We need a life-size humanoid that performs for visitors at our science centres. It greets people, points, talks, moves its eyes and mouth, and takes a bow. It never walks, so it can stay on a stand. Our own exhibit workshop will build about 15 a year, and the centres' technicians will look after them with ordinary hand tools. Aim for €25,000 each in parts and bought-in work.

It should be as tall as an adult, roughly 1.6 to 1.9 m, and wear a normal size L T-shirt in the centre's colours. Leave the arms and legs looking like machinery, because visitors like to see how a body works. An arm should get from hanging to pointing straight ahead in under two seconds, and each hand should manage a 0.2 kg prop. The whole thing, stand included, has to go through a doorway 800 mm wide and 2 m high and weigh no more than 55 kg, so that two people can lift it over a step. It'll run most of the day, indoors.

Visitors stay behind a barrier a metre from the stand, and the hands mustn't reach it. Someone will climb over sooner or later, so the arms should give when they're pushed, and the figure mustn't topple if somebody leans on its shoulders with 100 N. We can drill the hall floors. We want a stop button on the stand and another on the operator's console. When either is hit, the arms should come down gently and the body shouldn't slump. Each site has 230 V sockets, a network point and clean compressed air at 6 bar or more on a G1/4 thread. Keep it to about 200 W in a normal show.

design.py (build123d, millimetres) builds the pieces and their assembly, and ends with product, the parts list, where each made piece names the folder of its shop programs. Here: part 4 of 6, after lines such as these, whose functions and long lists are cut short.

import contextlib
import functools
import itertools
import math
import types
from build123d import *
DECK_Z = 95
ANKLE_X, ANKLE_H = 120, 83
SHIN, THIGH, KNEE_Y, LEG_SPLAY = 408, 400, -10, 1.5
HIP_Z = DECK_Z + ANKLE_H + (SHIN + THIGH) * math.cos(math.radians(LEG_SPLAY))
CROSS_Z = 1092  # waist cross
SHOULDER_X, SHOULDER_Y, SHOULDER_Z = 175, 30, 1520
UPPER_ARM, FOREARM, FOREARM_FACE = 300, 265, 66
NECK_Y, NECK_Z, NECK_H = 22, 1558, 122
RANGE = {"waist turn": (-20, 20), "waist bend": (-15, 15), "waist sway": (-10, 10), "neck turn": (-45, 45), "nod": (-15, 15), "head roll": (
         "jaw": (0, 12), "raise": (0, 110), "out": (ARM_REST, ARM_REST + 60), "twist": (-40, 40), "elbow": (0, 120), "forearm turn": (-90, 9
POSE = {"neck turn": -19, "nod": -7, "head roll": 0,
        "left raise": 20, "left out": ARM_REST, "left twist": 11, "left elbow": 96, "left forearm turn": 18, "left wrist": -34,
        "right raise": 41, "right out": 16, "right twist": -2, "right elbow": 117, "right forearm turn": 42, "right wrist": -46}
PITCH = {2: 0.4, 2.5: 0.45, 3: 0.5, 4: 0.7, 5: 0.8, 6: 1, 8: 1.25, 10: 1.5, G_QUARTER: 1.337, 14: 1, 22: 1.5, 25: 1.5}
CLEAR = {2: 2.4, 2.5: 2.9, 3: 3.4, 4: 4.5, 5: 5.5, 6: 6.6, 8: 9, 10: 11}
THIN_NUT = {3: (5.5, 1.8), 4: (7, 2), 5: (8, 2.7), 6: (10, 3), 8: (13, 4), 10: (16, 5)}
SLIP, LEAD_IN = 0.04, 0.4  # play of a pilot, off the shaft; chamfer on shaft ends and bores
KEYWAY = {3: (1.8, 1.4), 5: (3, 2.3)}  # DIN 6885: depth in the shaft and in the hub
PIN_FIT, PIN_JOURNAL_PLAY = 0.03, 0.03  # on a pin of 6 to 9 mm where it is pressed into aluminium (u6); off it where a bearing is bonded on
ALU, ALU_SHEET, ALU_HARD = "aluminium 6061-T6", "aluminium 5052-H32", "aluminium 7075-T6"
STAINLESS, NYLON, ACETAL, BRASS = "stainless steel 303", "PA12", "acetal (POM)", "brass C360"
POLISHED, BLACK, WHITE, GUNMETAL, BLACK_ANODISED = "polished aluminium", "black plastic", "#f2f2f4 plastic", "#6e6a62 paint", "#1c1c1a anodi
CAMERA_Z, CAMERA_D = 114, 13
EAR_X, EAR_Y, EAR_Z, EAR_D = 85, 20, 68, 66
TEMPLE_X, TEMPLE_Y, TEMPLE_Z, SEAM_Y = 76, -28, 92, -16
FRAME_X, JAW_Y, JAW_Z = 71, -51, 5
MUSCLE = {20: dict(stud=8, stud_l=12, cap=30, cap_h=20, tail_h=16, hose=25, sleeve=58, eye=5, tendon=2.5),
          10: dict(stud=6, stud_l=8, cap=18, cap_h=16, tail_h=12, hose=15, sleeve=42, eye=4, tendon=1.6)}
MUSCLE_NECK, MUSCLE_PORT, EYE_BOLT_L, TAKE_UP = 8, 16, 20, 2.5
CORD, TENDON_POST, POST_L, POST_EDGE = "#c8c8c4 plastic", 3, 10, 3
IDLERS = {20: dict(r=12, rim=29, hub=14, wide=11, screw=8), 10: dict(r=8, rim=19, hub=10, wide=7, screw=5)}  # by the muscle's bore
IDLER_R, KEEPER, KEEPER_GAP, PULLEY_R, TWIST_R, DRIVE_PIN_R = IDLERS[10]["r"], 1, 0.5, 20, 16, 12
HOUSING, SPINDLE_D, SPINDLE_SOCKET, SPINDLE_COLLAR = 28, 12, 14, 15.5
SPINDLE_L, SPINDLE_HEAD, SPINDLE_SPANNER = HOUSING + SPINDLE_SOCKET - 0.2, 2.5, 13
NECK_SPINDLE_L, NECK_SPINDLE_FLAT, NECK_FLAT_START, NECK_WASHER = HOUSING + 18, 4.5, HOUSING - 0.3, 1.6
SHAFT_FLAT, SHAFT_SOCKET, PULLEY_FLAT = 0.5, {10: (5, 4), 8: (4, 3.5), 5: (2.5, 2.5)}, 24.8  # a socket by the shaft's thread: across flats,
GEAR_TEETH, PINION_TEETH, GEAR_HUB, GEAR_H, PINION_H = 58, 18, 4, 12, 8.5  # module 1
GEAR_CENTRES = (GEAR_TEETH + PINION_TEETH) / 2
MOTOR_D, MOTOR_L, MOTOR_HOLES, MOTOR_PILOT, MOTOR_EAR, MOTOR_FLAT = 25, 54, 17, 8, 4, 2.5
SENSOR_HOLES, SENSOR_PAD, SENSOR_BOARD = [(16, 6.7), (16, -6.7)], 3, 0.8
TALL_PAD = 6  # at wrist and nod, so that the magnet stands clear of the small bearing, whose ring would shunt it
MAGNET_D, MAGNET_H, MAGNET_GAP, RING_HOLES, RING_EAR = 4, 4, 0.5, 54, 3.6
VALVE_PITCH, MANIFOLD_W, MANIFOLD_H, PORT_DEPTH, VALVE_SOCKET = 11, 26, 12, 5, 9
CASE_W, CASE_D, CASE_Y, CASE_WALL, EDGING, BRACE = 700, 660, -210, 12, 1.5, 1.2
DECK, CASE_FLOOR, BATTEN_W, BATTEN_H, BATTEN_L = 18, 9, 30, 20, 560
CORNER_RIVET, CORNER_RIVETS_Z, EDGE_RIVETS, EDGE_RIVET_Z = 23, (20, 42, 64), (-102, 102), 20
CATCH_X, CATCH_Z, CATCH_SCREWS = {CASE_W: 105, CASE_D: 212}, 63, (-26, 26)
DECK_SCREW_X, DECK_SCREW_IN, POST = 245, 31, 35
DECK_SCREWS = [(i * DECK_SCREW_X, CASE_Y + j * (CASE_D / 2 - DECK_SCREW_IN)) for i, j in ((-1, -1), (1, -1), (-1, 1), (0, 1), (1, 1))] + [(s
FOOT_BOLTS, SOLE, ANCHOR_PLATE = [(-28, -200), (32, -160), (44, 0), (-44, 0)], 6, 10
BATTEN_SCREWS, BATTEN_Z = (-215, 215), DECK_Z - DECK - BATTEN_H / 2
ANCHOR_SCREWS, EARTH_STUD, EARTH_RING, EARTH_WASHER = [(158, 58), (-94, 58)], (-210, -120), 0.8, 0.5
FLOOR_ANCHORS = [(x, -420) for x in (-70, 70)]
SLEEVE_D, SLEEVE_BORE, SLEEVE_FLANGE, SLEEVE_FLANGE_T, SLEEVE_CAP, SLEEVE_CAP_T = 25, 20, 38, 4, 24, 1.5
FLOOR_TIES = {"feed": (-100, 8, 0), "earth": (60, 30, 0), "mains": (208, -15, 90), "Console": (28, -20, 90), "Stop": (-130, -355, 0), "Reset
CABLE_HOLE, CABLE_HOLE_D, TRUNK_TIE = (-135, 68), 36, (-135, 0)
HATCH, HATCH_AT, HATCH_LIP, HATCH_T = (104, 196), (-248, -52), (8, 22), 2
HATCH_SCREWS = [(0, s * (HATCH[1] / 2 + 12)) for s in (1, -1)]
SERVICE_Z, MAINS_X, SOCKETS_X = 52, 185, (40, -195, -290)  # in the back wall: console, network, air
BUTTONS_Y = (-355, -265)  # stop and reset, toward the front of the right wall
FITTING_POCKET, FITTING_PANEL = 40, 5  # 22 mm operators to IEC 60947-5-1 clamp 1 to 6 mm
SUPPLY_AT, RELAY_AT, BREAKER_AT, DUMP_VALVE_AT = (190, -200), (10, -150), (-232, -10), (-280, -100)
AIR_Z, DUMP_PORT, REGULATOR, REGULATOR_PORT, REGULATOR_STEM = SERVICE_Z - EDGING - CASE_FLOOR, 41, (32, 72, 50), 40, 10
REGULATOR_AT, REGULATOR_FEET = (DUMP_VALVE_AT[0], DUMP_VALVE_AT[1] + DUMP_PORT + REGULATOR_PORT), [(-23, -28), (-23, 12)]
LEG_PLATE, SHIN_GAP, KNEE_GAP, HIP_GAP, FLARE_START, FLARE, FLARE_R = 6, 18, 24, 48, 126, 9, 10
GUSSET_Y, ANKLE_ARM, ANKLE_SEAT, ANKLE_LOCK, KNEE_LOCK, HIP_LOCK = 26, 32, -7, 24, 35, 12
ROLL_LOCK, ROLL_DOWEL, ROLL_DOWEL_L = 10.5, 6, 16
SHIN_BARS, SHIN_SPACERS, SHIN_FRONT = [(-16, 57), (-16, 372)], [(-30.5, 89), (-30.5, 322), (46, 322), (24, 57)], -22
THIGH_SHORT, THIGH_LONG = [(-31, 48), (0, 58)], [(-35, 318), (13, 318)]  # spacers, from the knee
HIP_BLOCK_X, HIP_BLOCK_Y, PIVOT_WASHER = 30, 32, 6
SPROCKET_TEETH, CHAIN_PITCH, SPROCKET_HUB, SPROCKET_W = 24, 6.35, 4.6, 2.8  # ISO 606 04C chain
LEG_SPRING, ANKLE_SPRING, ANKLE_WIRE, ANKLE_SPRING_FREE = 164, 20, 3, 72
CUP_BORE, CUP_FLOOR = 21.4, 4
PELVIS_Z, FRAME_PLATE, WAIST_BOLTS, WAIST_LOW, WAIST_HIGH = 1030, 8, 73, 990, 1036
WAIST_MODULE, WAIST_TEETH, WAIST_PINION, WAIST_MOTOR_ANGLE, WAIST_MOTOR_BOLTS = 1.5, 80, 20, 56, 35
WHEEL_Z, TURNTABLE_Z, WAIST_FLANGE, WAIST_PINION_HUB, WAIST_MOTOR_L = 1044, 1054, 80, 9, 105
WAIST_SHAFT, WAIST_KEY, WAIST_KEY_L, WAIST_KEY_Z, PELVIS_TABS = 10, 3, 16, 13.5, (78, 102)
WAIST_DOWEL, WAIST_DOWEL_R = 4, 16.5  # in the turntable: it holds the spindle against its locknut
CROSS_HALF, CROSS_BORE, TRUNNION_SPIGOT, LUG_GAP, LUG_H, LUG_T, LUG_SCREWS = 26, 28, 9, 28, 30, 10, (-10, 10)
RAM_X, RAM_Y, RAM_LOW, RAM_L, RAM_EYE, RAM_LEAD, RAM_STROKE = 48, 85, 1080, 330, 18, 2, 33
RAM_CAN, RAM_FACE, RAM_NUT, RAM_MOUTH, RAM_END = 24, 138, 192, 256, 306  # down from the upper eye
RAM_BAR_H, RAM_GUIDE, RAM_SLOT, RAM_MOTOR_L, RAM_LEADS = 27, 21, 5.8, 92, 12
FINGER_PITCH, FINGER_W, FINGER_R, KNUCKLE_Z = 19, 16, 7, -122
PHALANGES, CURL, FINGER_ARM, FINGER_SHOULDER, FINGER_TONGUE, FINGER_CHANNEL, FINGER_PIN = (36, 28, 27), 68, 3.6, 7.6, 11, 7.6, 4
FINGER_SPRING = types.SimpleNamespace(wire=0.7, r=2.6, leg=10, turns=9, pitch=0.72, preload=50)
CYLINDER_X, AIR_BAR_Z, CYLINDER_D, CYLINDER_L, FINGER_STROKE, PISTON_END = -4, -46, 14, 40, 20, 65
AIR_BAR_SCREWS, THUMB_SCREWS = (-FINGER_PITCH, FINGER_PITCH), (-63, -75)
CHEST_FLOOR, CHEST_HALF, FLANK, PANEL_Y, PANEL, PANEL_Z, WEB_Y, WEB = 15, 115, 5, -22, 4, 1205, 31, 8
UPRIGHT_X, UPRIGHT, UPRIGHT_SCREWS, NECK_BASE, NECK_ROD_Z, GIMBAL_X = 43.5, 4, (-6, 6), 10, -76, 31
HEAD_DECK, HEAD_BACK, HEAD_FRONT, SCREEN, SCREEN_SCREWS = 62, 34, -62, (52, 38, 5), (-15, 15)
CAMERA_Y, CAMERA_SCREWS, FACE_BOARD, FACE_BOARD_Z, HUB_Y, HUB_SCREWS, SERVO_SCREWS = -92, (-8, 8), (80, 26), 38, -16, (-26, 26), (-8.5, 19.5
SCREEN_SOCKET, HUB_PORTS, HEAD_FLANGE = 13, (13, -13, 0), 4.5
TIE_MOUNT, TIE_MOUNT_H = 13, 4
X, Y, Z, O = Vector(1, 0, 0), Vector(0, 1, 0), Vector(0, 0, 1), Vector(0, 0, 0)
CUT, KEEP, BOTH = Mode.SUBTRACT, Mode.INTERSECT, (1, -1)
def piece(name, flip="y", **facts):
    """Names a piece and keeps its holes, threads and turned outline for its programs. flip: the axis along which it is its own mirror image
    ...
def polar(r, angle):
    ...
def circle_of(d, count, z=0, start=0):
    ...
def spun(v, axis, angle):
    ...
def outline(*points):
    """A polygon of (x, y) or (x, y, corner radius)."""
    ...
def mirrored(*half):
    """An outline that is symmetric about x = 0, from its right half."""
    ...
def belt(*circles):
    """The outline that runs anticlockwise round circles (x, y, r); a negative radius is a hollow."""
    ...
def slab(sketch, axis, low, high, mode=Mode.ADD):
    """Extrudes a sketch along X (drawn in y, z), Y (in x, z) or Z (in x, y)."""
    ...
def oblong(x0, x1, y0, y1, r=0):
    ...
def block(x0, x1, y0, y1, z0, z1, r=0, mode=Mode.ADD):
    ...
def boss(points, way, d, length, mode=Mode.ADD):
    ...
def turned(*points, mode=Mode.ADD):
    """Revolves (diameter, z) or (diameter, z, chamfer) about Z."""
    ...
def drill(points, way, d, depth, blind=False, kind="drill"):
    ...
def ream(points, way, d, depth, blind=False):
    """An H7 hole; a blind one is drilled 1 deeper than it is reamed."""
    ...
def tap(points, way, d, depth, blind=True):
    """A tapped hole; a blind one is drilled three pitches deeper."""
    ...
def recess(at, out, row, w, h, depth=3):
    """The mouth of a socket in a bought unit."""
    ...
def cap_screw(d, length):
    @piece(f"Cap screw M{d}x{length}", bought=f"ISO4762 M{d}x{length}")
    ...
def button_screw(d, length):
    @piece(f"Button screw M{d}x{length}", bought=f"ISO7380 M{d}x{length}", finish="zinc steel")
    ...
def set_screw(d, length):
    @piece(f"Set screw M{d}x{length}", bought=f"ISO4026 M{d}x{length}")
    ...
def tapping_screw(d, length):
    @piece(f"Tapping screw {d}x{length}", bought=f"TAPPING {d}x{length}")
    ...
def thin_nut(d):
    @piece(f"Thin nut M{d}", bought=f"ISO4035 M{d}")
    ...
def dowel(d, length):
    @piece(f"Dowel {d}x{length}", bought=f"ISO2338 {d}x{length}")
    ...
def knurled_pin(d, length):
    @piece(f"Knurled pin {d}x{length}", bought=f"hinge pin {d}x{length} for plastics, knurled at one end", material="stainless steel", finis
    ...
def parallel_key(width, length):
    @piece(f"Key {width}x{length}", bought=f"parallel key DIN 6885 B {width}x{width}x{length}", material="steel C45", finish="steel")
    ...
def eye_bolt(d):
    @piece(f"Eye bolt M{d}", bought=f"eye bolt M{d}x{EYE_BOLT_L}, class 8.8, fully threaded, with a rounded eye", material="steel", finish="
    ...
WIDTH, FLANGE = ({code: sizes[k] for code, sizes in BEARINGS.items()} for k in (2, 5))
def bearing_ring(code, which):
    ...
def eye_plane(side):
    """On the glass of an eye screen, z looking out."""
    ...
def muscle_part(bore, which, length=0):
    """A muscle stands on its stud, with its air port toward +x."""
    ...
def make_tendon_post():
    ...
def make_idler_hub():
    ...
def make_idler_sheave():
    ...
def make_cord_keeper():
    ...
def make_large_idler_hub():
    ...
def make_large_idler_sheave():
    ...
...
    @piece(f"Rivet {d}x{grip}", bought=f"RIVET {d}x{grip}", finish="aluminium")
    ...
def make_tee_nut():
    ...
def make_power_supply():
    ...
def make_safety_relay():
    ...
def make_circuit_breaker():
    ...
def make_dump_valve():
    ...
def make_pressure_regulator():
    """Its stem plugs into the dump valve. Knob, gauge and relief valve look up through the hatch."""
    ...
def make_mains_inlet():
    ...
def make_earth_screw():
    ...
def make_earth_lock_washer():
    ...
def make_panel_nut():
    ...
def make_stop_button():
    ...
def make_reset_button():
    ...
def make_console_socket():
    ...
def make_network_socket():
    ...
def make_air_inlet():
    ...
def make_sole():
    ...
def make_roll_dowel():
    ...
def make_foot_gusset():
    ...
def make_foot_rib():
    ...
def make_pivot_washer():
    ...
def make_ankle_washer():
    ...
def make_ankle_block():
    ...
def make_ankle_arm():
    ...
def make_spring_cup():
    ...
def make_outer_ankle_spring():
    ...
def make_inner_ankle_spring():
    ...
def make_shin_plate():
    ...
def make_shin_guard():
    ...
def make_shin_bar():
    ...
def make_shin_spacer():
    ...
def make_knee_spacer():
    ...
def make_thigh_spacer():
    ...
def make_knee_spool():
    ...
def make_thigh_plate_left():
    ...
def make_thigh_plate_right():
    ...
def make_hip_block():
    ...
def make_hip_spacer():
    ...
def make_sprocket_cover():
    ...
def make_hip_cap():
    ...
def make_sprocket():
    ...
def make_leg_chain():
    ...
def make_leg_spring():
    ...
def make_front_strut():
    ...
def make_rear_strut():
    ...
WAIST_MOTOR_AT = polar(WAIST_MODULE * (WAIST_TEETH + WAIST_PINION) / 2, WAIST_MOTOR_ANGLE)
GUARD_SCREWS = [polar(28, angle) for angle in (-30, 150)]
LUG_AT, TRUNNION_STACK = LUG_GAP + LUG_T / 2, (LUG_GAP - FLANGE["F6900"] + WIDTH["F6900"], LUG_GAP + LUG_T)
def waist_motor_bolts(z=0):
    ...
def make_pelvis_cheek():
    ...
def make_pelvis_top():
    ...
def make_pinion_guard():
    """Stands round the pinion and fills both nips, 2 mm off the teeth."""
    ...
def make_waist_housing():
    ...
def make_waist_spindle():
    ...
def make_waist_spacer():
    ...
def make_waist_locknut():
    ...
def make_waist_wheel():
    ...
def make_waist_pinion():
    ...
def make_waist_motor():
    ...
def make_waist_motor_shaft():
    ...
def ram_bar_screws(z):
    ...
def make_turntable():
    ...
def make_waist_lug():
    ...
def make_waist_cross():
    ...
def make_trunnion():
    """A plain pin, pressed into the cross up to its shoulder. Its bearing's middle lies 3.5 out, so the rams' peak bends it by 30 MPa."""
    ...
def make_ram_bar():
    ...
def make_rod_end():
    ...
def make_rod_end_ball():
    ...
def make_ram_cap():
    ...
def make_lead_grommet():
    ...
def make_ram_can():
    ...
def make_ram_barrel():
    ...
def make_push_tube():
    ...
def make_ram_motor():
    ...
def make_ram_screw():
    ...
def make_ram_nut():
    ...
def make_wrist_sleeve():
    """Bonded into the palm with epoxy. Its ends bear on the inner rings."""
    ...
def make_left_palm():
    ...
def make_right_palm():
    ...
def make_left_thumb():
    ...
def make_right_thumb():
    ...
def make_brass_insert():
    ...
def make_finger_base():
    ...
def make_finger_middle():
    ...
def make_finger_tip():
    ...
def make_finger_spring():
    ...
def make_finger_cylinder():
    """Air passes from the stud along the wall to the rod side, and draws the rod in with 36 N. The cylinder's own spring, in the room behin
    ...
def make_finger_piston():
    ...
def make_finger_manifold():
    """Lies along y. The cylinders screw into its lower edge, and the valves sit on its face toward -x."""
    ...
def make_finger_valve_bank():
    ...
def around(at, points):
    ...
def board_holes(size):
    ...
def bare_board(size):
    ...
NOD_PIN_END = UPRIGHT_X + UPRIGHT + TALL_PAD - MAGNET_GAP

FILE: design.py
@piece("Gimbal", material=ALU, finish=BLACK_ANODISED)
def make_gimbal():
    half, ear = HOUSING / 2, GEAR_CENTRES + 12
    with BuildPart() as part:
        slab(outline((-GIMBAL_X, -17, 3), (GIMBAL_X - MOTOR_EAR, -17, 5.2), (GIMBAL_X - MOTOR_EAR, -ear), (GIMBAL_X, -ear), (GIMBAL_X, 17, 3), (13, 17, 5.2), (13, ear, 8), (-13, ear, 8), (-13, 17, 5.2), (-GIMBAL_X, 17, 3)), Y, -half, half)
        block(-20, 20, -half, half - MOTOR_EAR, 23, ear, mode=CUT)
        spindle_seats((0, half, 0), Y)
        motor_holes((0, half, GEAR_CENTRES), Y, X)
        motor_holes((GIMBAL_X, 0, -GEAR_CENTRES), X, Y)
        tap(sensor_holes((0, -half, 0), -Y, -X), Y, 2, 5)
        for side in BOTH:
            ream([(side * GIMBAL_X, 0, 0)], -side * X, 6, 12, blind=True)
    return part.part


@piece("Nod pin", material=STAINLESS, finish="stainless steel")
def make_nod_pin():
    """Its bearing is pressed into the upright, so the inner ring slides on with retaining compound and keeps its play."""
    collar, end = UPRIGHT_X + UPRIGHT + FLANGE["F686"] - WIDTH["F686"] - GIMBAL_X, NOD_PIN_END - GIMBAL_X
    with BuildPart() as part:
        turned((0, -11), (6 + PIN_FIT, -11, LEAD_IN), (6 + PIN_FIT, 0), (8, 0), (8, collar), (6 - PIN_JOURNAL_PLAY, collar), (6 - PIN_JOURNAL_PLAY, end, 0.3), (MAGNET_D + 0.1, end), (MAGNET_D + 0.1, end - MAGNET_H), (0, end - MAGNET_H))
    return part.part


@piece("Head frame", material=NYLON, finish=BLACK)
def make_head_frame():
    wall, top = HOUSING / 2 + GEAR_H, HEAD_DECK
    with BuildPart() as part:
        slab(mirrored((19, -17, 15), (19, 20, 20), (30, top)), Y, wall, HEAD_BACK)
        block(-32, 32, -82, HEAD_BACK, top - 5, top, 4)
        slab(mirrored((42, 22, 4), (42, 54, 4), (30, top)), Y, HEAD_FRONT, HEAD_FRONT + 4)
        slab(outline((HEAD_FRONT - 1, -6, 3), (-28.4, -6, 3), (-28.4, 15, 3), (HEAD_FRONT + 4, 15), (HEAD_FRONT + 4, 24), (HEAD_FRONT - 1, 24)), X, 14, 19)
        block(13, 20, JAW_Y - 6.3, JAW_Y + 17.3, JAW_Z - 6.3, JAW_Z + 6.3, mode=CUT)
        slab(outline((-82, top - 1), (-74, top - 1), (CAMERA_Y + 4, CAMERA_Z - 10), (CAMERA_Y, CAMERA_Z - 10)), X, -4, 4)
        slab(oblong(-12, 12, CAMERA_Z - 12, CAMERA_Z + 8, 3), Y, CAMERA_Y, CAMERA_Y + 3)
        for side in BOTH:
            pad = eye_plane(side).offset(-SCREEN[2])
            extrude(pad * oblong(-22, 22, -18, 8, 3), -3)
            extrude(pad * oblong(-side * 22, -side * 6, -18, -13), -16)
            boss([pad.from_local_coords((x, 0, 0)) for x in SCREEN_SCREWS], -pad.z_dir, CLEAR[3], 3, CUT)
            for y, z in ((TEMPLE_Y, TEMPLE_Z), (EAR_Y, EAR_Z)):
                slab(belt((side * 30, top - 4, 4), (side * (FRAME_X - 10), z, 4.5)), Y, y - 4, y + 4)
                boss([(side * FRAME_X, y, z)], -side * X, 10, 12)
                boss([(side * FRAME_X, y, z)], -side * X, 2.3, 10, CUT)
        posts = [(x, HEAD_FRONT - 4, FACE_BOARD_Z + z) for x, z, _ in board_holes(FACE_BOARD)]
        boss(posts, Y, 7, 4)
        boss(posts, Y, 2.3, 9, CUT)
        boss([(x, HUB_Y, top) for x in HUB_SCREWS], -Z, 7, 10)
        boss([(x, HUB_Y, top) for x in HUB_SCREWS], -Z, 2.3, 10, CUT)
        boss([(13, JAW_Y + y, JAW_Z) for y in SERVO_SCREWS], X, 1.7, 7, CUT)
        boss([(x, CAMERA_Y, CAMERA_Z) for x in CAMERA_SCREWS], Y, CLEAR[3], 3, CUT)
        boss([(0, wall, 0)], Y, SPINDLE_COLLAR + 0.3, 9, CUT)
        boss([(s * DRIVE_PIN_R, wall, 0) for s in BOTH], Y, 4.3, 9, CUT)
    return part.part


@piece("Head hub", material=ALU, finish="aluminium")
def make_head_hub():
    """Passes through the frame and its gear, so that the spindle's screw clamps only metal."""
    neck = HEAD_BACK - HOUSING / 2
    end = neck + HEAD_FLANGE
    with BuildPart() as part:
        turned((2 * NECK_SPINDLE_FLAT, 0, 0.8), (SPINDLE_COLLAR, 0, 0.2), (SPINDLE_COLLAR, neck), (34, neck, LEAD_IN), (34, end, LEAD_IN), (2 * NECK_SPINDLE_FLAT, end))
        slab(neck_bore(), Z, 0, end, CUT)
        tap(circle_of(2 * DRIVE_PIN_R, 2, end), -Z, 4, HEAD_FLANGE, blind=False)
    return part.part

@piece("Eye screen", bought="2.2 inch USB display 320 x 240, 5 V 0.5 W", material="glass", finish="#9db8e6 plastic", grams=20)
def make_eye_screen():
    with BuildPart() as part:
        block(-SCREEN[0] / 2, SCREEN[0] / 2, -SCREEN[1] / 2, SCREEN[1] / 2, -SCREEN[2], 0, 2)
        tap([(x, 0, -SCREEN[2]) for x in SCREEN_SCREWS], Z, 3, 4, blind=False)
        recess((0, SCREEN_SOCKET, -SCREEN[2]), -Z, X, 5.2, 3)  # JST SH
    return part.part


@piece("Camera", bought="USB colour camera module with M12 lens, 5 V 1 W", material="ABS", finish=BLACK, grams=14)
def make_camera():
    with BuildPart() as part:
        block(-12, 12, -11, 11, 0, 8, 2)
        turned((0, 8), (12, 8), (12, 26.5, 0.6), (8, 26.5), (6, 25), (0, 25.5))
        tap([(x, 0, 0) for x in CAMERA_SCREWS], Z, 3, 4)
        recess((0, 11, 4), Y, X, 5.2, 3)  # JST SH
    return part.part


@piece("USB hub", bought="embedded 3-port USB hub with JST SH sockets, 5 V", material="ABS", finish=BLACK, grams=14)
def make_usb_hub():
    with BuildPart() as part:
        block(-21, 21, -12, 12, 0, 11, 2)
        block(-30, 30, -5, 5, 0, 4.5, 2)
        drill([(x, 0, 0) for x in HUB_SCREWS], Z, 3.2, 4.5)
        for at, out in [((x, 0, 11), Z) for x in HUB_PORTS] + [((0, 12, 7), Y)]:
            recess(at, out, X, 5.2, 3)
    return part.part


@piece("Face board", material="FR4", finish="white plastic")
def make_face_board():
    return bare_board(FACE_BOARD)


JAW_SERVO = dict(bought="micro servo, metal gears, 5 V, 0.2 N m")


@piece("Jaw servo", material="ABS", finish=BLACK, grams=12, **JAW_SERVO)
def make_jaw_servo():
    with BuildPart() as part:
        block(-6, 17, -6, 6, -27, -3, 1)
        block(-11, 22, -6, 6, -10, -8, 1)
        boss([O], -Z, 11, 3)
        boss([O], -Z, 4.9, 6, CUT)
        drill([(x, 0, -10) for x in SERVO_SCREWS], Z, 2.4, 2)
    return part.part


@piece("Jaw servo spline", material="brass", finish="brass", grams=1, **JAW_SERVO)
def make_jaw_servo_spline():
    with BuildPart() as part:
        turned((0, -5.9), (4.84, -5.9), (4.84, 4, 0.3), (0, 4))
        tap([(0, 0, 4)], -Z, 2, 5)
    return part.part


@piece("Tie mount", bought="self-adhesive cable tie mount 13 x 13", material="PA6", finish=BLACK)
def make_tie_mount():
    half = TIE_MOUNT / 2
    with BuildPart() as part:
        block(-half, half, -half, half, 0, 1.2, 1.5)
        block(-4, 4, -2.5, 2.5, 1.2, TIE_MOUNT_H)
        block(-2, 2, -3, 3, 1.2, 2.8, mode=CUT)
    return part.part


# ---------------------------------------------------------------- Links, and how copies are placed on them
MAKERS, PLACES, BODIES = {}, {}, {}
JOINS, JOINTS, COUPLES, LOOPS, STOPS, DRIVES, SPRINGS, TENDONS, SLINGS, TOOLS, HARNESSES, ORDER = ([] for _ in range(12))
BENCHES = [ORDER]
N = {}  # copies and links that later steps refer to


def listed(v):
    return [round(c, 5) for c in v]


def join(a, b, how):
    JOINS.append([a, b, how])


class Link:
    """A frame on a rigid body. With side = -1 all that is given in it is mirrored in x, for the right arm."""

    def __init__(self, body, frame=Location(), side=1):
        self.body, self.frame, self.side = body, frame, side
        self.prefix = ""

    def way(self, v):
        v, plane = Vector(v), Plane(self.frame)
        return plane.x_dir * (self.side * v.X) + plane.y_dir * v.Y + plane.z_dir * v.Z

    def own(self, v):
        return Vector([self.way(axis).dot(v) for axis in (X, Y, Z)])

    def point(self, p):
        return self.frame.position + self.way(p)

    def shifted(self, at=O, axis=Z, angle=0, body=None):
        at, axis = Vector(at), Vector(axis)
        step = Location((self.side * at.X, at.Y, at.Z), (axis.X, self.side * axis.Y, self.side * axis.Z), angle)
        link = Link(body or self.body, self.frame * step, self.side)
        link.prefix = self.prefix
        return link

    def joint(self, name, body, at, axis, span=None, kind="hinge", **more):
        span, name = span or RANGE.get(name), self.prefix + name
        pose = POSE.get(name, 0)
        link = self.shifted(at, axis, pose, self.prefix + body)
        link.name, link.pose, link.span = name, pose, span
        JOINTS.append({"name": name, "type": kind, "on": self.body, "moves": link.body, "at": listed(self.point(at)),
                       "axis": listed(self.way(axis) * (1 if kind == "slide" else self.side)), **({"range": [span[0] - pose, span[1] - pose]} if span else {}), **more})
        return link

    def place(self, make, at=O, z=Z, x=None):
        z = Vector(z).normalized()
        x = Vector(x) if x is not None else Y.cross(z) if abs(z.Y) < 0.9 else z.cross(Z) * z.Y
        x, z = (self.way(v) * (self.side if make.flip == name else 1) for v, name in ((x, "x"), (z, "z")))
        MAKERS[make.title] = make
        PLACES.setdefault(make.title, []).append(Location(Plane(self.point(at), x, z)))
        copy = f"{make.title}-{len(PLACES[make.title])}"
        BODIES.setdefault(self.body, []).append(copy)
        return copy

    def step(self, copies, way, **more):
        """A step of assembly: from one way, or along several moves from the place outward."""
        how = {"path": [listed(self.way(m)) for m in way]} if isinstance(way, list) else {"in_place": way} if isinstance(way, str) else {"from": listed(self.way(way).normalized()), "travel": 150 if copies[0][0] == "@" else 60}
        BENCHES[-1].append({"put": list(copies), **how, **more})

    def put(self, make, at=O, z=Z, x=None, way=None, **joins):
        """Places a copy and fits it, from its own +z unless another way is given; press=copy and the like join it."""
        copy = self.place(make, at, z, x)
        self.step([copy], z if way is None else way)
        for how, others in joins.items():
            for other in [others] if isinstance(others, str) else others:
                join(copy, other, how)
        return copy

    def many(self, make, points, z=Z, x=None, way=None):
        copies = [self.place(make, p, z, x) for p in points]
        self.step(copies, z if way is None else way)
        return copies

    @contextlib.contextmanager
    def bench(self, name, way):
        """What is put inside is built aside, and then fitted as one."""
        BENCHES.append([])
        yield
        steps = BENCHES.pop()
        BENCHES[-1].append({"group": self.prefix + name, "steps": steps})
        self.step(["@" + self.prefix + name], way)

    def bearing(self, code, housing, shaft_link, at, z, way=None):
        """Presses a bearing into its housing on this link, and gives the inner ring, which turns with shaft_link."""
        outer, inner = self.place(bearing_ring(code, "outer"), at, z), self.shifted(body=shaft_link.body).place(bearing_ring(code, "inner"), at, z)
        self.step([outer, inner], -Vector(z) if way is None else way)
        join(outer, housing, "press")
        return inner

    def via(self, p, way):
        return [self.body, listed(self.point(p)), listed(self.way(way).normalized())]


def where(copy):
    title, _, number = copy.rpartition("-")
    return Plane(PLACES[title][int(number) - 1])


def clock(copy, x):
    """Turns a copy about its own z until its x points this way."""
    title, _, number = copy.rpartition("-")
    PLACES[title][int(number) - 1] = Location(Plane(where(copy).origin, x, where(copy).z_dir))


def drive(link, fixed, moving, rated, peak, speed, **more):
    DRIVES.append({"joint": link.name, "by": [fixed, moving], "rated": rated, "peak": peak, "speed": speed, **more})


def facts(make):
    """A piece's entry in the product, with its threads."""
    make()
    threads = [{"male": f["kind"] == "thread", "d": f["d"], "pitch": PITCH[f["d"]], "from": listed(f["at"]), "to": listed(f["at"] + f["way"] * f["depth"])}
               for f in make.features if f["kind"] in ("tap", "thread")]
    return {**make.facts, **({"threads": threads} if threads else {})}


# ---------------------------------------------------------------- The skeleton
stand = Link("stand")
BODIES[stand.body] = []
turntable = stand.joint("waist turn", "turntable", (0, 0, CROSS_Z), Z)
cross = turntable.joint("waist bend", "waist cross", O, X)
torso = cross.joint("waist sway", "chest", O, Y)
chest = torso.shifted((0, 0, -CROSS_Z))
neck = chest.joint("neck turn", "neck", (0, NECK_Y, NECK_Z), Z)
gimbal = neck.joint("nod", "gimbal", (0, 0, NECK_H), X)
head = gimbal.joint("head roll", "head", O, Y)


def arm_links(side, prefix):
    """With the arm hanging, x points outward, y back and z up in each link; the palm faces the thigh."""
    flank = Link(chest.body, chest.frame, side)
    flank.prefix = prefix
    root = flank.shifted((SHOULDER_X, SHOULDER_Y, SHOULDER_Z))
    yoke = root.joint("raise", "yoke", O, -X)
    fork = yoke.joint("out", "shoulder", O, -Y)
    upper = fork.joint("twist", "upper arm", O, Z)
    elbow = upper.joint("elbow", "elbow fork", (0, 0, -UPPER_ARM), -X)
    forearm = elbow.joint("forearm turn", "forearm", (0, 0, -FOREARM_FACE), Z)
    hand = forearm.joint("wrist", "hand", (0, 0, FOREARM_FACE - FOREARM), Y)
    return types.SimpleNamespace(side=side, prefix=prefix, flank=flank, root=root, yoke=yoke, fork=fork, upper=upper, elbow=elbow, forearm=forearm, hand=hand)


LEFT, RIGHT = ARMS = arm_links(1, "left "), arm_links(-1, "right ")


# ---------------------------------------------------------------- Fitting the shared parts
def fit_encoder(link, name, at, z, x, way=None, pad=SENSOR_PAD):
    at, across = Vector(at), z.cross(x)
    make, length = (make_tall_encoder_pad, 10) if pad == TALL_PAD else (make_encoder_pad, 8)
    link.put(make, at, z, x, way)
    N[link.prefix + name + " encoder"] = link.put(make_encoder_board, at + z * pad, z, x, way)
    link.many(cap_screw(2, length), [at + x * a + across * b + z * (pad + SENSOR_BOARD) for a, b in SENSOR_HOLES], z, way=way)


def fit_ring_encoder(link, moving, name, at, z, x):
    stator, rotor = link.place(make_ring_stator, at, z, x), link.shifted(body=moving.body).place(make_ring_rotor, at, z, x)
    link.step([stator, rotor], z)
    link.many(button_screw(3, 8), [Vector(at) + z * RING_EAR + x * (s * RING_HOLES / 2) for s in BOTH], z)
    N[link.prefix + name + " encoder"] = stator
    return rotor


def fit_spindle(link, housing, moving, face, out, make=make_spindle):
    """Two bearings in a housing on link, and the spindle through them from behind."""
    face, turning = Vector(face), link.shifted(body=moving.body)
    back = face - out * HOUSING
    link.bearing("6901", housing, moving, face, -out)
    turning.put(make_spindle_spacer, face - out * WIDTH["6901"], -out)
    link.bearing("6901", housing, moving, back, out)
    spindle = turning.put(make, back, out, link.own(moving.way(X)), way=-out)
    turning.put(make_magnet, back - out * SPINDLE_HEAD, out, way=-out, glue=spindle)
    return spindle


def fit_gear(make, link, at, out, across):
    """Screws a gear to the face that lies GEAR_H beyond at."""
    gear = link.put(make, at, out, across, way=-out)
    link.many(button_screw(4, 16), [Vector(at) + out * GEAR_HUB + across * (s * DRIVE_PIN_R) for s in BOTH], -out)
    return gear


def meshed(link, gear, at, out, gear_teeth, pinion_teeth):
    """The way that a tooth of the pinion at at must point to mesh with the gear."""
    toward = link.own(link.point(at) - where(gear).origin)
    toward = (toward - out * toward.dot(out)).normalized()
    tooth = link.own(where(gear).x_dir)
    angle = math.degrees(math.atan2(toward.cross(tooth).dot(out), toward.dot(tooth)))
    return spun(-toward, out, (180 - angle * gear_teeth) / pinion_teeth)


def fit_motor(link, joint, at, out, across, way=None):
    """A gear motor behind the ear whose face is at at."""
    face, name = Vector(at) - out * MOTOR_EAR, joint.name.removeprefix(link.prefix)
    rotor = link.joint(name + " pinion", name + " pinion", face, out)
    motor, shaft = link.place(make_gear_motor, face, out, across), rotor.place(make_gear_motor_shaft, O, out)
    link.step([motor, shaft], way or -out)
    link.many(button_screw(3, 8), [Vector(at) + across * (s * MOTOR_HOLES / 2) for s in BOTH], out)
    N[joint.name + " motor"] = motor
    return types.SimpleNamespace(joint=joint, rotor=rotor, motor=motor, shaft=shaft, out=out)


def fit_pinion(servo, gear, sense, speed):
    """The flat drives it, and retaining compound keeps it on."""
    tooth = meshed(servo.rotor, gear, O, servo.out, GEAR_TEETH, PINION_TEETH)
    pinion = servo.rotor.put(make_servo_pinion, servo.out * (MOTOR_EAR + 3), servo.out, tooth, glue=servo.shaft)
    clock(servo.shaft, where(pinion).x_dir)
    COUPLES.append({"follows": servo.rotor.name, "drive": servo.joint.name, "ratio": sense * GEAR_TEETH / PINION_TEETH, "between": [pinion, gear]})
    drive(servo.joint, servo.motor, servo.shaft, 3, 4.5, speed)


def fit_port(link, name, at, out, leads=None, straight=make_fitting):
    """A push-in fitting; with leads, an elbow whose hose leaves that way."""
    at, out = Vector(at), Vector(out).normalized()
    leads = leads if leads is None else Vector(leads).normalized()
    copy = link.put(straight if leads is None else make_elbow_fitting, at, out, leads, way=[out * 4.3])
    mouth = at + out * 12 if leads is None else at + out * 6.5 + leads * 12
    N[link.prefix + name] = {"on": copy, "by": "fitting", "at": listed(link.point(mouth)), "out": listed(link.way(out if leads is None else leads))}


def fit_muscle(link, name, bore, length, at, along, port, leads, joint, radius, pulls, way=None):
    """Screws a muscle into its anchor, where a nut locks it with its port turned the right way. pulls: 1 if it shortens as the joint's angle rises."""
    m, at, port = types.SimpleNamespace(**MUSCLE[bore]), Vector(at), Vector(port).normalized()
    rate = -pulls * math.radians(radius)
    span = sorted(rate * (end - joint.pose) for end in joint.span)
    start, eye = at + along * (MUSCLE_NECK + m.cap_h), m.tail_h + THIN_NUT[m.eye][1] + TAKE_UP + m.eye + 0.5
    end = link.joint(name + " muscle", name + " muscle", start + along * (length - span[1]), along, span, "slide")
    parts = [link.place(muscle_part(bore, "head"), at, along, port), link.place(muscle_part(bore, "membrane", length), start, along),
             end.place(muscle_part(bore, "membrane end"), O, along), end.place(muscle_part(bore, "tail"), O, along)]
    with link.bench(name + " muscle", way or along):
        link.step(parts, along)
        link.put(thin_nut(m.stud), at, along, way=-along)
        end.put(thin_nut(m.eye), along * m.tail_h, along, Y)
        end.put(eye_bolt(m.eye), along * eye, along, X)
    join(*parts[:2], "crimp")
    join(*parts[2:], "crimp")
    fit_port(link, name + " port", at + along * MUSCLE_PORT + port * (m.cap / 2 - 1), port, leads)
    return types.SimpleNamespace(joint=joint, slide=end, rate=rate, ends=(parts[0], parts[3]), tendon=m.tendon, eye=end.via(along * (eye + m.eye), along))


def fit_idler(link, name, bore, at, out, wrap, way=None):
    """wrap: the way to the middle of the tendon's bend, where the keeper's finger stands."""
    i, at, sheave = types.SimpleNamespace(**IDLERS[bore]), Vector(at), link.joint(name + " idler", name + " idler", at, out)
    hub, wheel, keeper, length = (make_large_idler_hub, make_large_idler_sheave, make_large_cord_keeper, 25) if bore > 10 else (make_idler_hub, make_idler_sheave, make_cord_keeper, 16)
    face = at + out * (i.wide / 2 + KEEPER)
    link.step([link.place(hub, at, out), sheave.place(wheel, O, out)], way or out)
    link.put(keeper, face, -out, wrap.normalized(), way or out)
    link.put(button_screw(i.screw, length), face, out)
    if bore > 10:
        link.put(thin_nut(i.screw), at - out * (i.wide / 2 + WEB), -out)


def fit_posts(link, pulley, places, out=Z):
    """Screws each tendon's post through its eye, across a pulley's groove."""
    return [Link(link.body, where(pulley).location).put(make_tendon_post, Vector(p) + out * (POST_L / 2), out, way=[out * POST_L]) for p in places]


def round_about(link, centre, axis, r, first, angle, steps):
    """Points of a tendon that runs round an axis, starting on the radius first."""
    radii = [spun(Vector(first).normalized(), axis, angle * k / max(steps, 1)) for k in range(steps + 1)]
    return [link.via(Vector(centre) + u * r, axis.cross(u)) for u in radii]


def reeve(muscle, guides, link, pulley, posts, pulley_link, axis, r, first):
    """The tendon from a muscle past its guides, onto the pulley at the radius first, and round the axis to the nearer post."""
    centre, first = link.own(where(pulley).origin - link.point(O)), Vector(first).normalized()
    anchors = [link.own(where(post).origin - where(pulley).origin) for post in posts]
    wrap = min(math.degrees(math.atan2(first.cross(anchor).dot(axis), first.dot(anchor))) % 360 for anchor in anchors)
    on_pulley = round_about(link.shifted(body=pulley_link.body), centre, axis, r, first, wrap, 1 + int(wrap // 100))
    TENDONS.append({"d": muscle.tendon, "finish": CORD, "through": [muscle.eye, *guides, *round_about(link, centre, axis, r, first, 0, 0), *on_pulley[1:]]})
    COUPLES.append({"follows": muscle.slide.name, "drive": muscle.joint.name, "ratio": muscle.rate, "cable": True})


def fit_valves(link, name, make, count, at, z, x):
    at = Vector(at)
    bar = link.put(make, at, z, x)
    N[link.prefix + name] = link.put(valve_bank(count), at + z * MANIFOLD_H, z, x)
    link.many(cap_screw(3, 20), [at + x * a + z.cross(x) * b + z * c for a, b, c in bank_holes(count, MANIFOLD_H + 4)], z)
    return bar


# ---------------------------------------------------------------- Building the platform
def build_platform():
    centre = stand.shifted((0, CASE_Y, 0))
    faces = [(centre.shifted(O, Z, 90 * k).shifted((0, -depth / 2, 0)), length) for k, (length, depth) in enumerate([(CASE_W, CASE_D), (CASE_D, CASE_W)] * 2)]
    floor = stand.put(make_case_floor, (0, 0, EDGING + CASE_FLOOR / 2))
    for at in sum(floor_screws(), []):
        stand.put(make_tee_nut, (*at, EDGING), way=-Z, press=floor)
    for (face, length), make in zip(faces, (make_case_front, make_case_side, make_case_back, make_case_stop_side)):
        wall = face.put(make, (0, EDGING + CASE_WALL / 2, 0), -Y, X, glue=floor)
        if make in (make_case_back, make_case_stop_side):
            for x in stations(3, DECK_SCREW_X):
                face.put(make_deck_post, (x, DECK_SCREW_IN, EDGING + CASE_FLOOR), glue=wall)
        else:
            face.put(make_batten, (0, EDGING + CASE_WALL + BATTEN_W / 2, BATTEN_Z), glue=wall)
        if make is make_case_front:
            face.many(tapping_screw(3.5, 25), [(x, EDGING, BATTEN_Z) for x in BATTEN_SCREWS], -Y)
        face.put(make_low_edging_long if length == CASE_W else make_low_edging_short, way=-Y)
        face.put(make_top_edging_long if length == CASE_W else make_top_edging_short, (0, 0, DECK_Z), -Z, -X, way=Z, glue=wall)
        face.many(rivet(4, EDGING + CASE_WALL), [(x, 0, EDGE_RIVET_Z) for x in EDGE_RIVETS], -Y)
        face.many(make_latch_catch, [(s * CATCH_X[length], EDGING, CATCH_Z) for s in BOTH], -Y, X)
        face.many(tapping_screw(3.5, 13), [(s * CATCH_X[length] + x, EDGING - 2, CATCH_Z) for s in BOTH for x in CATCH_SCREWS], -Y)
    for face, length in faces:
        corner = face.shifted((length / 2, 0, 0))
        corner.put(make_corner_angle, (0, 2 * EDGING - allowance(90, EDGING, EDGING) / 2, 0), -X, -Y, way=X - Y)
        corner.put(make_corner_brace, (BRACE, BRACE - allowance(90, BRACE, BRACE) / 2, 0), -X, -Y, way=X - Y)
        for at, out in (((-CORNER_RIVET, -BRACE), -Y), ((BRACE, CORNER_RIVET), X)):
            corner.many(rivet(4, BRACE + EDGING + CASE_WALL), [(*at, z) for z in CORNER_RIVETS_Z], out)
    units = {make_power_supply: SUPPLY_AT, make_safety_relay: RELAY_AT, make_circuit_breaker: BREAKER_AT, make_dump_valve: DUMP_VALVE_AT, make_pressure_regulator: REGULATOR_AT}
    for (make, at), screws in zip(units.items(), floor_screws()):
        stand.put(make, (*at, EDGING + CASE_FLOOR), way=[(REGULATOR_STEM + 0.5) * Y, 100 * Z] if make is make_pressure_regulator else Z)
        stand.many(button_screw(4, 10), [(*p, EDGING + CASE_FLOOR + 3) for p in screws])
    for name, (x, y, heading) in FLOOR_TIES.items():
        N[name + " tie"] = stand.put(make_tie_mount, (x, y, EDGING + CASE_FLOOR), Z, polar(1, heading), glue=floor)
    back, side = CASE_Y + CASE_D / 2 - EDGING, EDGING - CASE_W / 2
    stand.put(make_mains_inlet, (MAINS_X, back, SERVICE_Z), Y, -X)
    stand.many(tapping_screw(3.5, 13), [(MAINS_X + s * 33, back + 2, SERVICE_Z) for s in BOTH], Y)
    places = [(Vector(x, back, SERVICE_Z), Y) for x in SOCKETS_X] + [(Vector(side, y, SERVICE_Z), -X) for y in BUTTONS_Y]
    for make, (at, out) in zip((make_console_socket, make_network_socket, make_air_inlet, make_stop_button, make_reset_button), places):
        stand.put(make, at, out, Z.cross(out))
        N["last fitting"] = stand.put(make_panel_nut, at - out * FITTING_PANEL, -out, way=[-44 * out, 60 * Z])
    with stand.bench("deck", Z):
        deck = stand.put(make_deck, (0, 0, DECK_Z - DECK / 2))
        for at in around(HATCH_AT, HATCH_SCREWS):
            stand.put(make_tee_nut, (*at, DECK_Z - DECK), way=-Z, press=deck)
        anchor = stand.put(make_anchor_plate, (0, 0, DECK_Z - DECK - ANCHOR_PLATE / 2), way=-Z)
        stand.many(button_screw(5, 25), [(*p, DECK_Z) for p in ANCHOR_SCREWS])
        N["deck tie"] = stand.put(make_tie_mount, (*TRUNK_TIE, DECK_Z - DECK - ANCHOR_PLATE), -Z, Y, glue=anchor)
    stand.many(tapping_screw(4.2, 32), [(*p, DECK_Z) for p in DECK_SCREWS])
    for at in FLOOR_ANCHORS:
        anchor_sleeve = stand.put(make_anchor_sleeve, (*at, 0), way=[120 * Z], glue=deck)
        stand.put(make_anchor_cap, (*at, DECK_Z - SLEEVE_CAP_T), press=anchor_sleeve)
    lug = Vector(*EARTH_STUD, DECK_Z - DECK + EARTH_RING)
    stand.put(make_earth_lock_washer, lug)
    N["earth stud"] = stand.put(make_earth_screw, lug + Z * EARTH_WASHER)


def shut_hatch():
    stand.put(make_hatch, (*HATCH_AT, DECK_Z - HATCH_T / 2))
    stand.many(button_screw(4, 16), [(*p, DECK_Z) for p in around(HATCH_AT, HATCH_SCREWS)])


build_platform()


# ---------------------------------------------------------------- Building the legs
def build_thigh(leg, outer):
    knee, hip = leg.shifted((0, 0, SHIN)), leg.shifted((0, 0, SHIN + THIGH))
    screws = lambda side: [(side * (gap + LEG_PLATE), y, z) for gap, row in ((KNEE_GAP, THIGH_SHORT), (HIP_GAP, THIGH_LONG)) for y, z in row]
    knee.put(make_thigh_plate_right, (-KNEE_GAP, 0, 0), -X, Z)
    short = knee.many(make_knee_spacer, [(-KNEE_GAP, y, z) for y, z in THIGH_SHORT], X)
    long = knee.many(make_thigh_spacer, [(-HIP_GAP, y, z) for y, z in THIGH_LONG], X)
    knee.many(button_screw(5, 16), screws(-1), -X)
    for k, make in enumerate((make_front_strut, make_rear_strut)):
        low, high = Vector(0, *THIGH_SHORT[k]), Vector(0, *THIGH_LONG[k])
        with knee.bench(("front", "rear")[k] + " strut", X):
            spring, strut = knee.put(make_leg_spring, low, high - low, X, linked=short[k]), knee.place(make, high, X, (low - high).normalized())
            knee.step([strut], X, turn={"at": listed(where(spring).from_local_coords((0, 0, LEG_SPRING))), "axis": listed(where(spring).y_dir), "angle": 90})
            join(strut, spring, "linked")
            join(strut, long[k], "linked")
    hip.put(make_hip_spacer, (-HIP_GAP, 0, 0), X, -Z)
    with hip.bench("hip block", X):
        leg.hip_block = hip.put(make_hip_block)
        hip.put(dowel(5, 30), (7 - HIP_BLOCK_X, 0, -HIP_LOCK), -X, press=leg.hip_block)
    hip.put(make_sprocket, (HIP_BLOCK_X, 0, 0), X, (0, THIGH, KNEE_Y))
    hip.put(make_sprocket_cover, (HIP_BLOCK_X + SPROCKET_HUB + SPROCKET_W, 0, 0), X)
    N[leg.prefix + "thigh plate"] = knee.put(make_thigh_plate_left, (KNEE_GAP, 0, 0), X, Z)
    knee.many(button_screw(5, 16), screws(1), X)
    hip.put(make_hip_cap, (outer * (HIP_GAP + LEG_PLATE), 0, 0), outer * X)
    hip.put(button_screw(8, 55), (outer * (HIP_GAP + LEG_PLATE + 16), 0, 0), outer * X)
    hip.put(button_screw(8, 40), (-outer * (HIP_GAP + LEG_PLATE), 0, 0), -outer * X)


def build_leg(outer, prefix):
    foot = Link(stand.body, stand.frame, outer).shifted((ANKLE_X, 0, DECK_Z))
    leg = stand.shifted((outer * ANKLE_X, 0, DECK_Z + ANKLE_H), Y, -outer * LEG_SPLAY)
    foot.prefix = leg.prefix = prefix
    with foot.bench("foot", Z):  # TIG welded on a gauge 0.3 over the block; the roll bolts draw the gussets in
        sole = foot.put(make_sole, (0, 0, SOLE / 2))
        for side in BOTH:
            foot.put(make_foot_gusset, (0, side * (GUSSET_Y + LEG_PLATE / 2), 0), -Y, X, way=Z, weld=sole)
        foot.put(make_foot_rib, O, X, Y, way=Z, weld=sole)
    foot.many(button_screw(8, 35), [(x, y, SOLE) for x, y in FOOT_BOLTS[:2]])
    foot.many(make_spring_cup, [(x, y, SOLE) for x, y in FOOT_BOLTS[2:]])
    foot.many(cap_screw(8, 40), [(x, y, SOLE + CUP_FLOOR) for x, y in FOOT_BOLTS[2:]])
    for make, (x, y) in zip((make_outer_ankle_spring, make_inner_ankle_spring), FOOT_BOLTS[2:]):
        foot.put(make, (x, y, SOLE + CUP_FLOOR))
    with leg.bench("leg", Z):
        ankle_block = leg.put(make_ankle_block)
        for side in BOTH:
            N[prefix + "shin plate"] = leg.put(make_shin_plate, (side * (SHIN_GAP + LEG_PLATE / 2), 0, 0), X, Y, way=side * X)
            if side > 0:
                leg.many(make_shin_bar, [(0, y, z) for y, z in SHIN_BARS], way=-X)
                leg.put(make_shin_guard, (0, SHIN_FRONT - 1.5, 0), -Y, X)
                leg.many(button_screw(4, 10), [(0, SHIN_FRONT - 3, z) for _, z in SHIN_BARS], -Y)
                leg.many(make_shin_spacer, [(SHIN_GAP, y, z) for y, z in SHIN_SPACERS], -X)
                leg.put(make_knee_spool, (SHIN_GAP, KNEE_Y, SHIN), -X)
            leg.many(button_screw(5, 16), [(side * KNEE_GAP, y, z) for y, z in (*SHIN_BARS, *SHIN_SPACERS, (0, ANKLE_LOCK))], side * X)
            arm = leg.put(make_ankle_arm, (side * KNEE_GAP, 0, 0), Z, side * X, way=side * X)
            leg.put(make_spring_cup, (side * FOOT_BOLTS[2][0], 0, ANKLE_SEAT), -Z, glue=arm)
            leg.put(button_screw(8, 55), (side * (KNEE_GAP + ANKLE_ARM), 0, 0), side * X)
        with leg.bench("thigh", Z):
            build_thigh(leg, outer)
        face = KNEE_GAP + LEG_PLATE
        for side in BOTH:
            leg.put(button_screw(5, 12), (side * face, KNEE_Y, SHIN + KNEE_LOCK), side * X)
        leg.put(button_screw(8, 25), (-face, KNEE_Y, SHIN), -X)
        leg.put(make_sprocket, (face, KNEE_Y, SHIN), X, (0, THIGH, KNEE_Y))
        leg.put(make_leg_chain, (face + SPROCKET_HUB + SPROCKET_W / 2, KNEE_Y, SHIN), X, (0, THIGH, KNEE_Y), way="threaded")
        leg.put(make_sprocket_cover, (face + SPROCKET_HUB + SPROCKET_W, KNEE_Y, SHIN), X)
        leg.put(button_screw(8, 45), (HIP_GAP, KNEE_Y, SHIN), X)
    fit_roll_bolts(leg, ankle_block, O, GUSSET_Y, make_ankle_washer)
    return leg


def fit_roll_bolts(link, pivot_block, at, half, washer):
    for side in BOTH:
        link.put(make_roll_dowel, Vector(at) + (0, side * (half + LEG_PLATE - 0.2), -ROLL_LOCK), side * Y, press=pivot_block)
        link.put(washer, Vector(at) + Y * (side * (half + LEG_PLATE)), side * Y)
        link.put(button_screw(8, 25), Vector(at) + Y * (side * (half + LEG_PLATE + PIVOT_WASHER)), side * Y)


LEFT_LEG, RIGHT_LEG = build_leg(1, "left "), build_leg(-1, "right ")


# ---------------------------------------------------------------- Building the waist
table = turntable.shifted((0, 0, -CROSS_Z))


def fit_lug(link, name, out, up):
    """A lug of the waist cross with its bearing, whose flange lies toward the cross; gives the inner ring."""
    with link.bench(name + " lug", up):
        lug = link.put(make_waist_lug, out * LUG_AT + Z * CROSS_Z, out, up.cross(out))
        inner = link.bearing("F6900", lug, cross, out * (LUG_GAP - FLANGE["F6900"]) + Z * CROSS_Z, out)
    return inner

def build_waist():
    with stand.bench("pelvis", Z):
        top = stand.put(make_pelvis_top, (0, 0, PELVIS_Z - FRAME_PLATE / 2))
        for side in BOTH:
            stand.put(make_pelvis_cheek, (0, side * (HIP_BLOCK_Y + LEG_PLATE / 2), HIP_Z), -Y, X, way=-Z, weld=top)  # TIG welded on a gauge, as the feet are
        housing = stand.put(make_waist_housing, (0, 0, WAIST_LOW))
        stand.many(button_screw(5, 12), circle_of(WAIST_BOLTS, 4, WAIST_HIGH, 45))
        stand.bearing("6005", housing, turntable, (0, 0, WAIST_LOW), Z)
        table.put(make_waist_spacer, (0, 0, WAIST_LOW + WIDTH["6005"]))
        stand.bearing("6005", housing, turntable, (0, 0, WAIST_HIGH), -Z)
        face = Vector(*WAIST_MOTOR_AT, PELVIS_Z - FRAME_PLATE)
        rotor = stand.joint("waist pinion", "waist pinion", face, Z)
        motor = [stand.place(make_waist_motor, face), rotor.place(make_waist_motor_shaft)]
        stand.step(motor, -Z)
        stand.many(button_screw(4, 16), waist_motor_bolts(PELVIS_Z))
        fit_ring_encoder(stand, turntable, "waist turn", (0, 0, WAIST_LOW), -Z, Y)
        wheel = table.place(make_waist_wheel, (0, 0, WAIST_HIGH))
        tooth = meshed(rotor, wheel, O, Z, WAIST_TEETH, WAIST_PINION)
        key_floor = WAIST_SHAFT / 2 - KEYWAY[WAIST_KEY][0]
        clock(motor[1], tooth)
        rotor.put(parallel_key(WAIST_KEY, WAIST_KEY_L), tooth * key_floor + Z * WAIST_KEY_Z, Z, tooth, glue=motor[1])
        with rotor.bench("waist pinion", Z):
            pinion = rotor.put(make_waist_pinion, (0, 0, 12), Z, tooth)
            rotor.put(set_screw(5, 6), tooth * (key_floor + WAIST_KEY + 6) + Z * (12 + WAIST_PINION_HUB / 2), tooth)  # it bears on the key, and only keeps the pinion on
        stand.put(make_pinion_guard, (*WAIST_MOTOR_AT, PELVIS_Z))
        stand.many(button_screw(3, 10), [(*p, PELVIS_Z + 4) for p in around(WAIST_MOTOR_AT, GUARD_SCREWS)])
        with table.bench("turntable", Z):
            table.step([wheel], Z)
            disc = table.put(make_turntable, (0, 0, TURNTABLE_Z + FRAME_PLATE / 2))
            table.put(dowel(WAIST_DOWEL, 10), (0, WAIST_DOWEL_R, TURNTABLE_Z + 1), press=disc)
            table.many(button_screw(6, 16), circle_of(WAIST_FLANGE, 6, WHEEL_Z), -Z)
            table.put(make_waist_spindle, (0, 0, TURNTABLE_Z + FRAME_PLATE), -Z, way=Z)
            trunnions = [fit_lug(table, "left", X, Z), fit_lug(table, "right", -X, Z)]
            table.many(button_screw(5, 30), [(s * LUG_AT, y, WHEEL_Z) for s in BOTH for y in LUG_SCREWS], -Z)
            table.put(make_ram_bar, (0, RAM_Y, RAM_LOW - RAM_EYE))
            table.many(button_screw(6, 35), ram_bar_screws(RAM_LOW - RAM_EYE + RAM_BAR_H))
        table.put(make_waist_locknut, (0, 0, WAIST_LOW - 8), -Z)
    for leg in (LEFT_LEG, RIGHT_LEG):
        fit_roll_bolts(leg, leg.hip_block, (0, 0, SHIN + THIGH), HIP_BLOCK_Y, make_pivot_washer)
    N["waist cross"] = cross.put(make_waist_cross)
    fit_trunnions(table, "waist bend", X, -Y, trunnions)
    COUPLES.append({"follows": rotor.name, "drive": turntable.name, "ratio": -WAIST_TEETH / WAIST_PINION, "between": [pinion, wheel]})
    N["waist turn motor"] = motor[0]
    drive(turntable, *motor, 25, 40, 60)


def fit_trunnions(link, name, axis, toward, rings):
    """A screw clamp presses each pair in through their bearings, with retaining compound in the rings."""
    half, cheek = TRUNNION_STACK
    for side, inner in zip(BOTH, rings):
        pin = cross.put(make_trunnion, axis * (side * half), -side * axis, way=[side * 26 * axis, 120 * toward], glue=inner, press=N["waist cross"])
    cross.put(make_magnet, -axis * (half + head_height(half, cheek)), axis, way=-axis, glue=pin)
    fit_encoder(link, name, Z * CROSS_Z - axis * cheek, -axis, toward)


def build_ram(side, prefix):
    """A screw-driven push rod from the chest down to the turntable. Together the two bend the waist; against each other they sway it."""
    eye, foot = Vector(side * RAM_X, RAM_Y, RAM_LOW + RAM_L), Vector(side * RAM_X, RAM_Y, RAM_LOW)
    case = chest.joint(prefix + "ram eye", prefix + "ram", eye, Z, (-8, 8), "ball")
    tube = case.joint(prefix + "ram", prefix + "push tube", (0, 0, -RAM_NUT), -Z, (-RAM_STROKE, RAM_STROKE), "slide")
    screw = case.joint(prefix + "ram screw", prefix + "ram screw", (0, 0, -RAM_FACE), -Z)
    with chest.bench(prefix + "ram", [side * 2 * X, 150 * Y]):
        unit = [case.place(make_ram_motor, (0, 0, -RAM_FACE), -Z, X), screw.place(make_ram_screw, O, -Z), tube.place(make_ram_nut, O, -Z, X)]
        case.step(unit, Z)
        tube.put(make_push_tube, O, -Z, X)
        barrel = case.put(make_ram_barrel, (0, 0, -RAM_FACE), -Z, X)
        case.many(cap_screw(3, 16), circle_of(28.4, 4, -RAM_FACE - 12, 45), -Z)
        guide = tube.put(cap_screw(3, 3), (0, -9, -RAM_GUIDE), -Y)
        case.put(make_ram_can, (0, 0, -RAM_CAN), -Z, X, way=Z)
        cap = case.put(make_ram_cap, (0, 0, -RAM_CAN), -Z, X, way=Z)
        case.put(make_lead_grommet, (0, -RAM_LEADS, -RAM_CAN), press=cap)
        for way in (X, -X):
            case.many(button_screw(4, 8), [way * 20 - Z * z for z in (RAM_CAN + 6, RAM_FACE + 6)], way)
        for link, holder, at, up in ((case, chest, eye, Z), (tube, table, foot, -Z)):
            own = chest.shifted(body=link.body)
            own.put(thin_nut(8), at - up * RAM_CAN, up, X)
            own.step([own.place(make_rod_end, at, up, X), holder.place(make_rod_end_ball, at, X)], up)
    for holder, at in ((chest, eye), (table, foot)):
        holder.put(cap_screw(8, 30), at + X * (side * 8), side * X, way=[side * 32 * X, 60 * Y])
    LOOPS.append({"between": [tube.body, table.body], "at": listed(foot), "axis": [1, 0, 0], "type": "ball"})
    COUPLES.append({"follows": screw.name, "drive": tube.name, "ratio": -360 / RAM_LEAD, "between": unit[1:], "unit": True})
    STOPS.extend({"joint": tube.name, "at": end * RAM_STROKE, "between": [guide, barrel]} for end in BOTH)
    N[prefix + "ram motor"] = unit[0]
    return unit[:2]


build_waist()


# ---------------------------------------------------------------- Building an arm
def fit_pivot(link, moving, make, d, nut, at, out, half, cheek, clocking, flat, pad=SENSOR_PAD):
    """The shaft through a fork's two bearings, with its magnet on the side out. Its nut draws the stack tight, and set screws bear on its flat."""
    turning, at, flat, (screw, length, places) = link.shifted(body=moving.body), Vector(at), link.own(moving.way(flat)), clocking
    shaft = turning.put(make, at + out * half, -out, flat, way=out)
    turning.put(make_magnet, at + out * (half + head_height(half, cheek, pad)), -out, way=out, glue=shaft)
    turning.put(thin_nut(nut), at - out * half, -out)
    turning.many(set_screw(screw, length), [at + out * p + flat * (d / 2 - SHAFT_FLAT + length) for p in places], flat)


def build_hand(arm):
    hand, bar = arm.hand, Vector(CYLINDER_X, 0, AIR_BAR_Z)
    fingers = list(zip(("index", "middle", "ring", "little"), stations(4, FINGER_PITCH)))
    arm.palm = hand.put(make_left_palm if arm.side > 0 else make_right_palm, O, Z, X)
    hand.put(make_wrist_sleeve, O, Y, -X, glue=arm.palm)
    # The cord cuts across each bent joint. Like springs share its stroke evenly, which is taken as a fixed ratio
    along, across = polar(1, CURL / 2)
    stroke, pistons = len(PHALANGES) * 2 * (FINGER_SHOULDER * (1 - along) + FINGER_ARM * across), {}
    with hand.bench("finger cylinders", -X):
        hand.put(make_finger_manifold, bar, Z, X)
        for name, y in fingers:
            piston = hand.joint(name + " cylinder", name + " piston", bar + Y * y, Z, (0, stroke), "slide")
            pistons[name] = piston, hand.place(make_finger_cylinder, bar + Y * y, -Z), piston.place(make_finger_piston, O, -Z)
            hand.step(pistons[name][1:], -Z)
        hand.put(make_blanking_plug, bar + (0, 35, 15), Y)
        fit_port(hand, "hand supply", bar + (0, -35, 15), -Y, Z)
    N[arm.prefix + "finger valves"] = hand.put(make_finger_valve_bank, bar - X * 6, Z, X, way=-X)
    hand.many(button_screw(3, 20), [(FINGER_R, y, AIR_BAR_Z + 6) for y in AIR_BAR_SCREWS], X)
    for name, y in fingers:
        piston, barrel, rod = pistons[name]
        link, at, before, tendon = hand, Vector(0, y, KNUCKLE_Z), None, [piston.via((0, 0, -PISTON_END), -Z)]
        for k, (make, part) in enumerate(zip((make_finger_base, make_finger_middle, make_finger_tip), ("finger", "mid joint", "tip joint"))):
            segment = link.joint(f"{name} {part}", f"{name} {part}", at, Y, (0, CURL))
            spring = link.put(make_finger_spring, at, Y, X, way=-Z)
            copy = segment.put(make, O, Z, X, way=-Z)
            tips = [where(spring).from_local_coords((FINGER_SPRING.r, s * FINGER_SPRING.leg, s * FINGER_SPRING.turns * FINGER_SPRING.pitch / 2)) for s in (-arm.side, arm.side)]
            SPRINGS.append({"copy": spring, "from": [link.body, listed(tips[0])], "to": [segment.body, listed(tips[1])]})
            tendon += [link.via(at + (-FINGER_ARM, 0, FINGER_SHOULDER), -Z), segment.via((-FINGER_ARM, 0, -FINGER_SHOULDER), -Z)]
            STOPS.append({"joint": segment.name, "at": 0, "between": [copy, before or arm.palm]})
            if before:
                link.put(knurled_pin(FINGER_PIN, FINGER_W), at - Y * (FINGER_W / 2), Y, way=Y, press=before)
                COUPLES.append({"follows": segment.name, "drive": knuckle.name, "ratio": 1, "cable": True})
            else:
                knuckle = segment
                COUPLES.append({"follows": piston.name, "drive": knuckle.name, "ratio": stroke / CURL, "cable": True})
                drive(knuckle, barrel, rod, 0.07, 0.12, 230)
            link, at, before = segment, Vector(0, 0, -PHALANGES[k]), copy
        TENDONS.append({"d": 0.8, "finish": CORD, "through": tendon + [link.via((-FINGER_ARM, 0, -14), -Z)]})
    hand.put(knurled_pin(FINGER_PIN, 80), (0, -40, KNUCKLE_Z), Y, press=arm.palm)
    for z in THUMB_SCREWS:
        hand.put(make_brass_insert, (-3, -40, z), -Y, press=arm.palm)  # knurled, and melted in
    hand.put(make_left_thumb if arm.side > 0 else make_right_thumb, O, Z, X, way=-Y)
    hand.many(button_screw(3, 8), [(-3, -44, z) for z in THUMB_SCREWS], -Y)
    TOOLS.append({"on": arm.palm, "at": listed(hand.point((-10, 0, -90))), "payload_kg": 0.2})  # it gestures, and holds a light prop at most
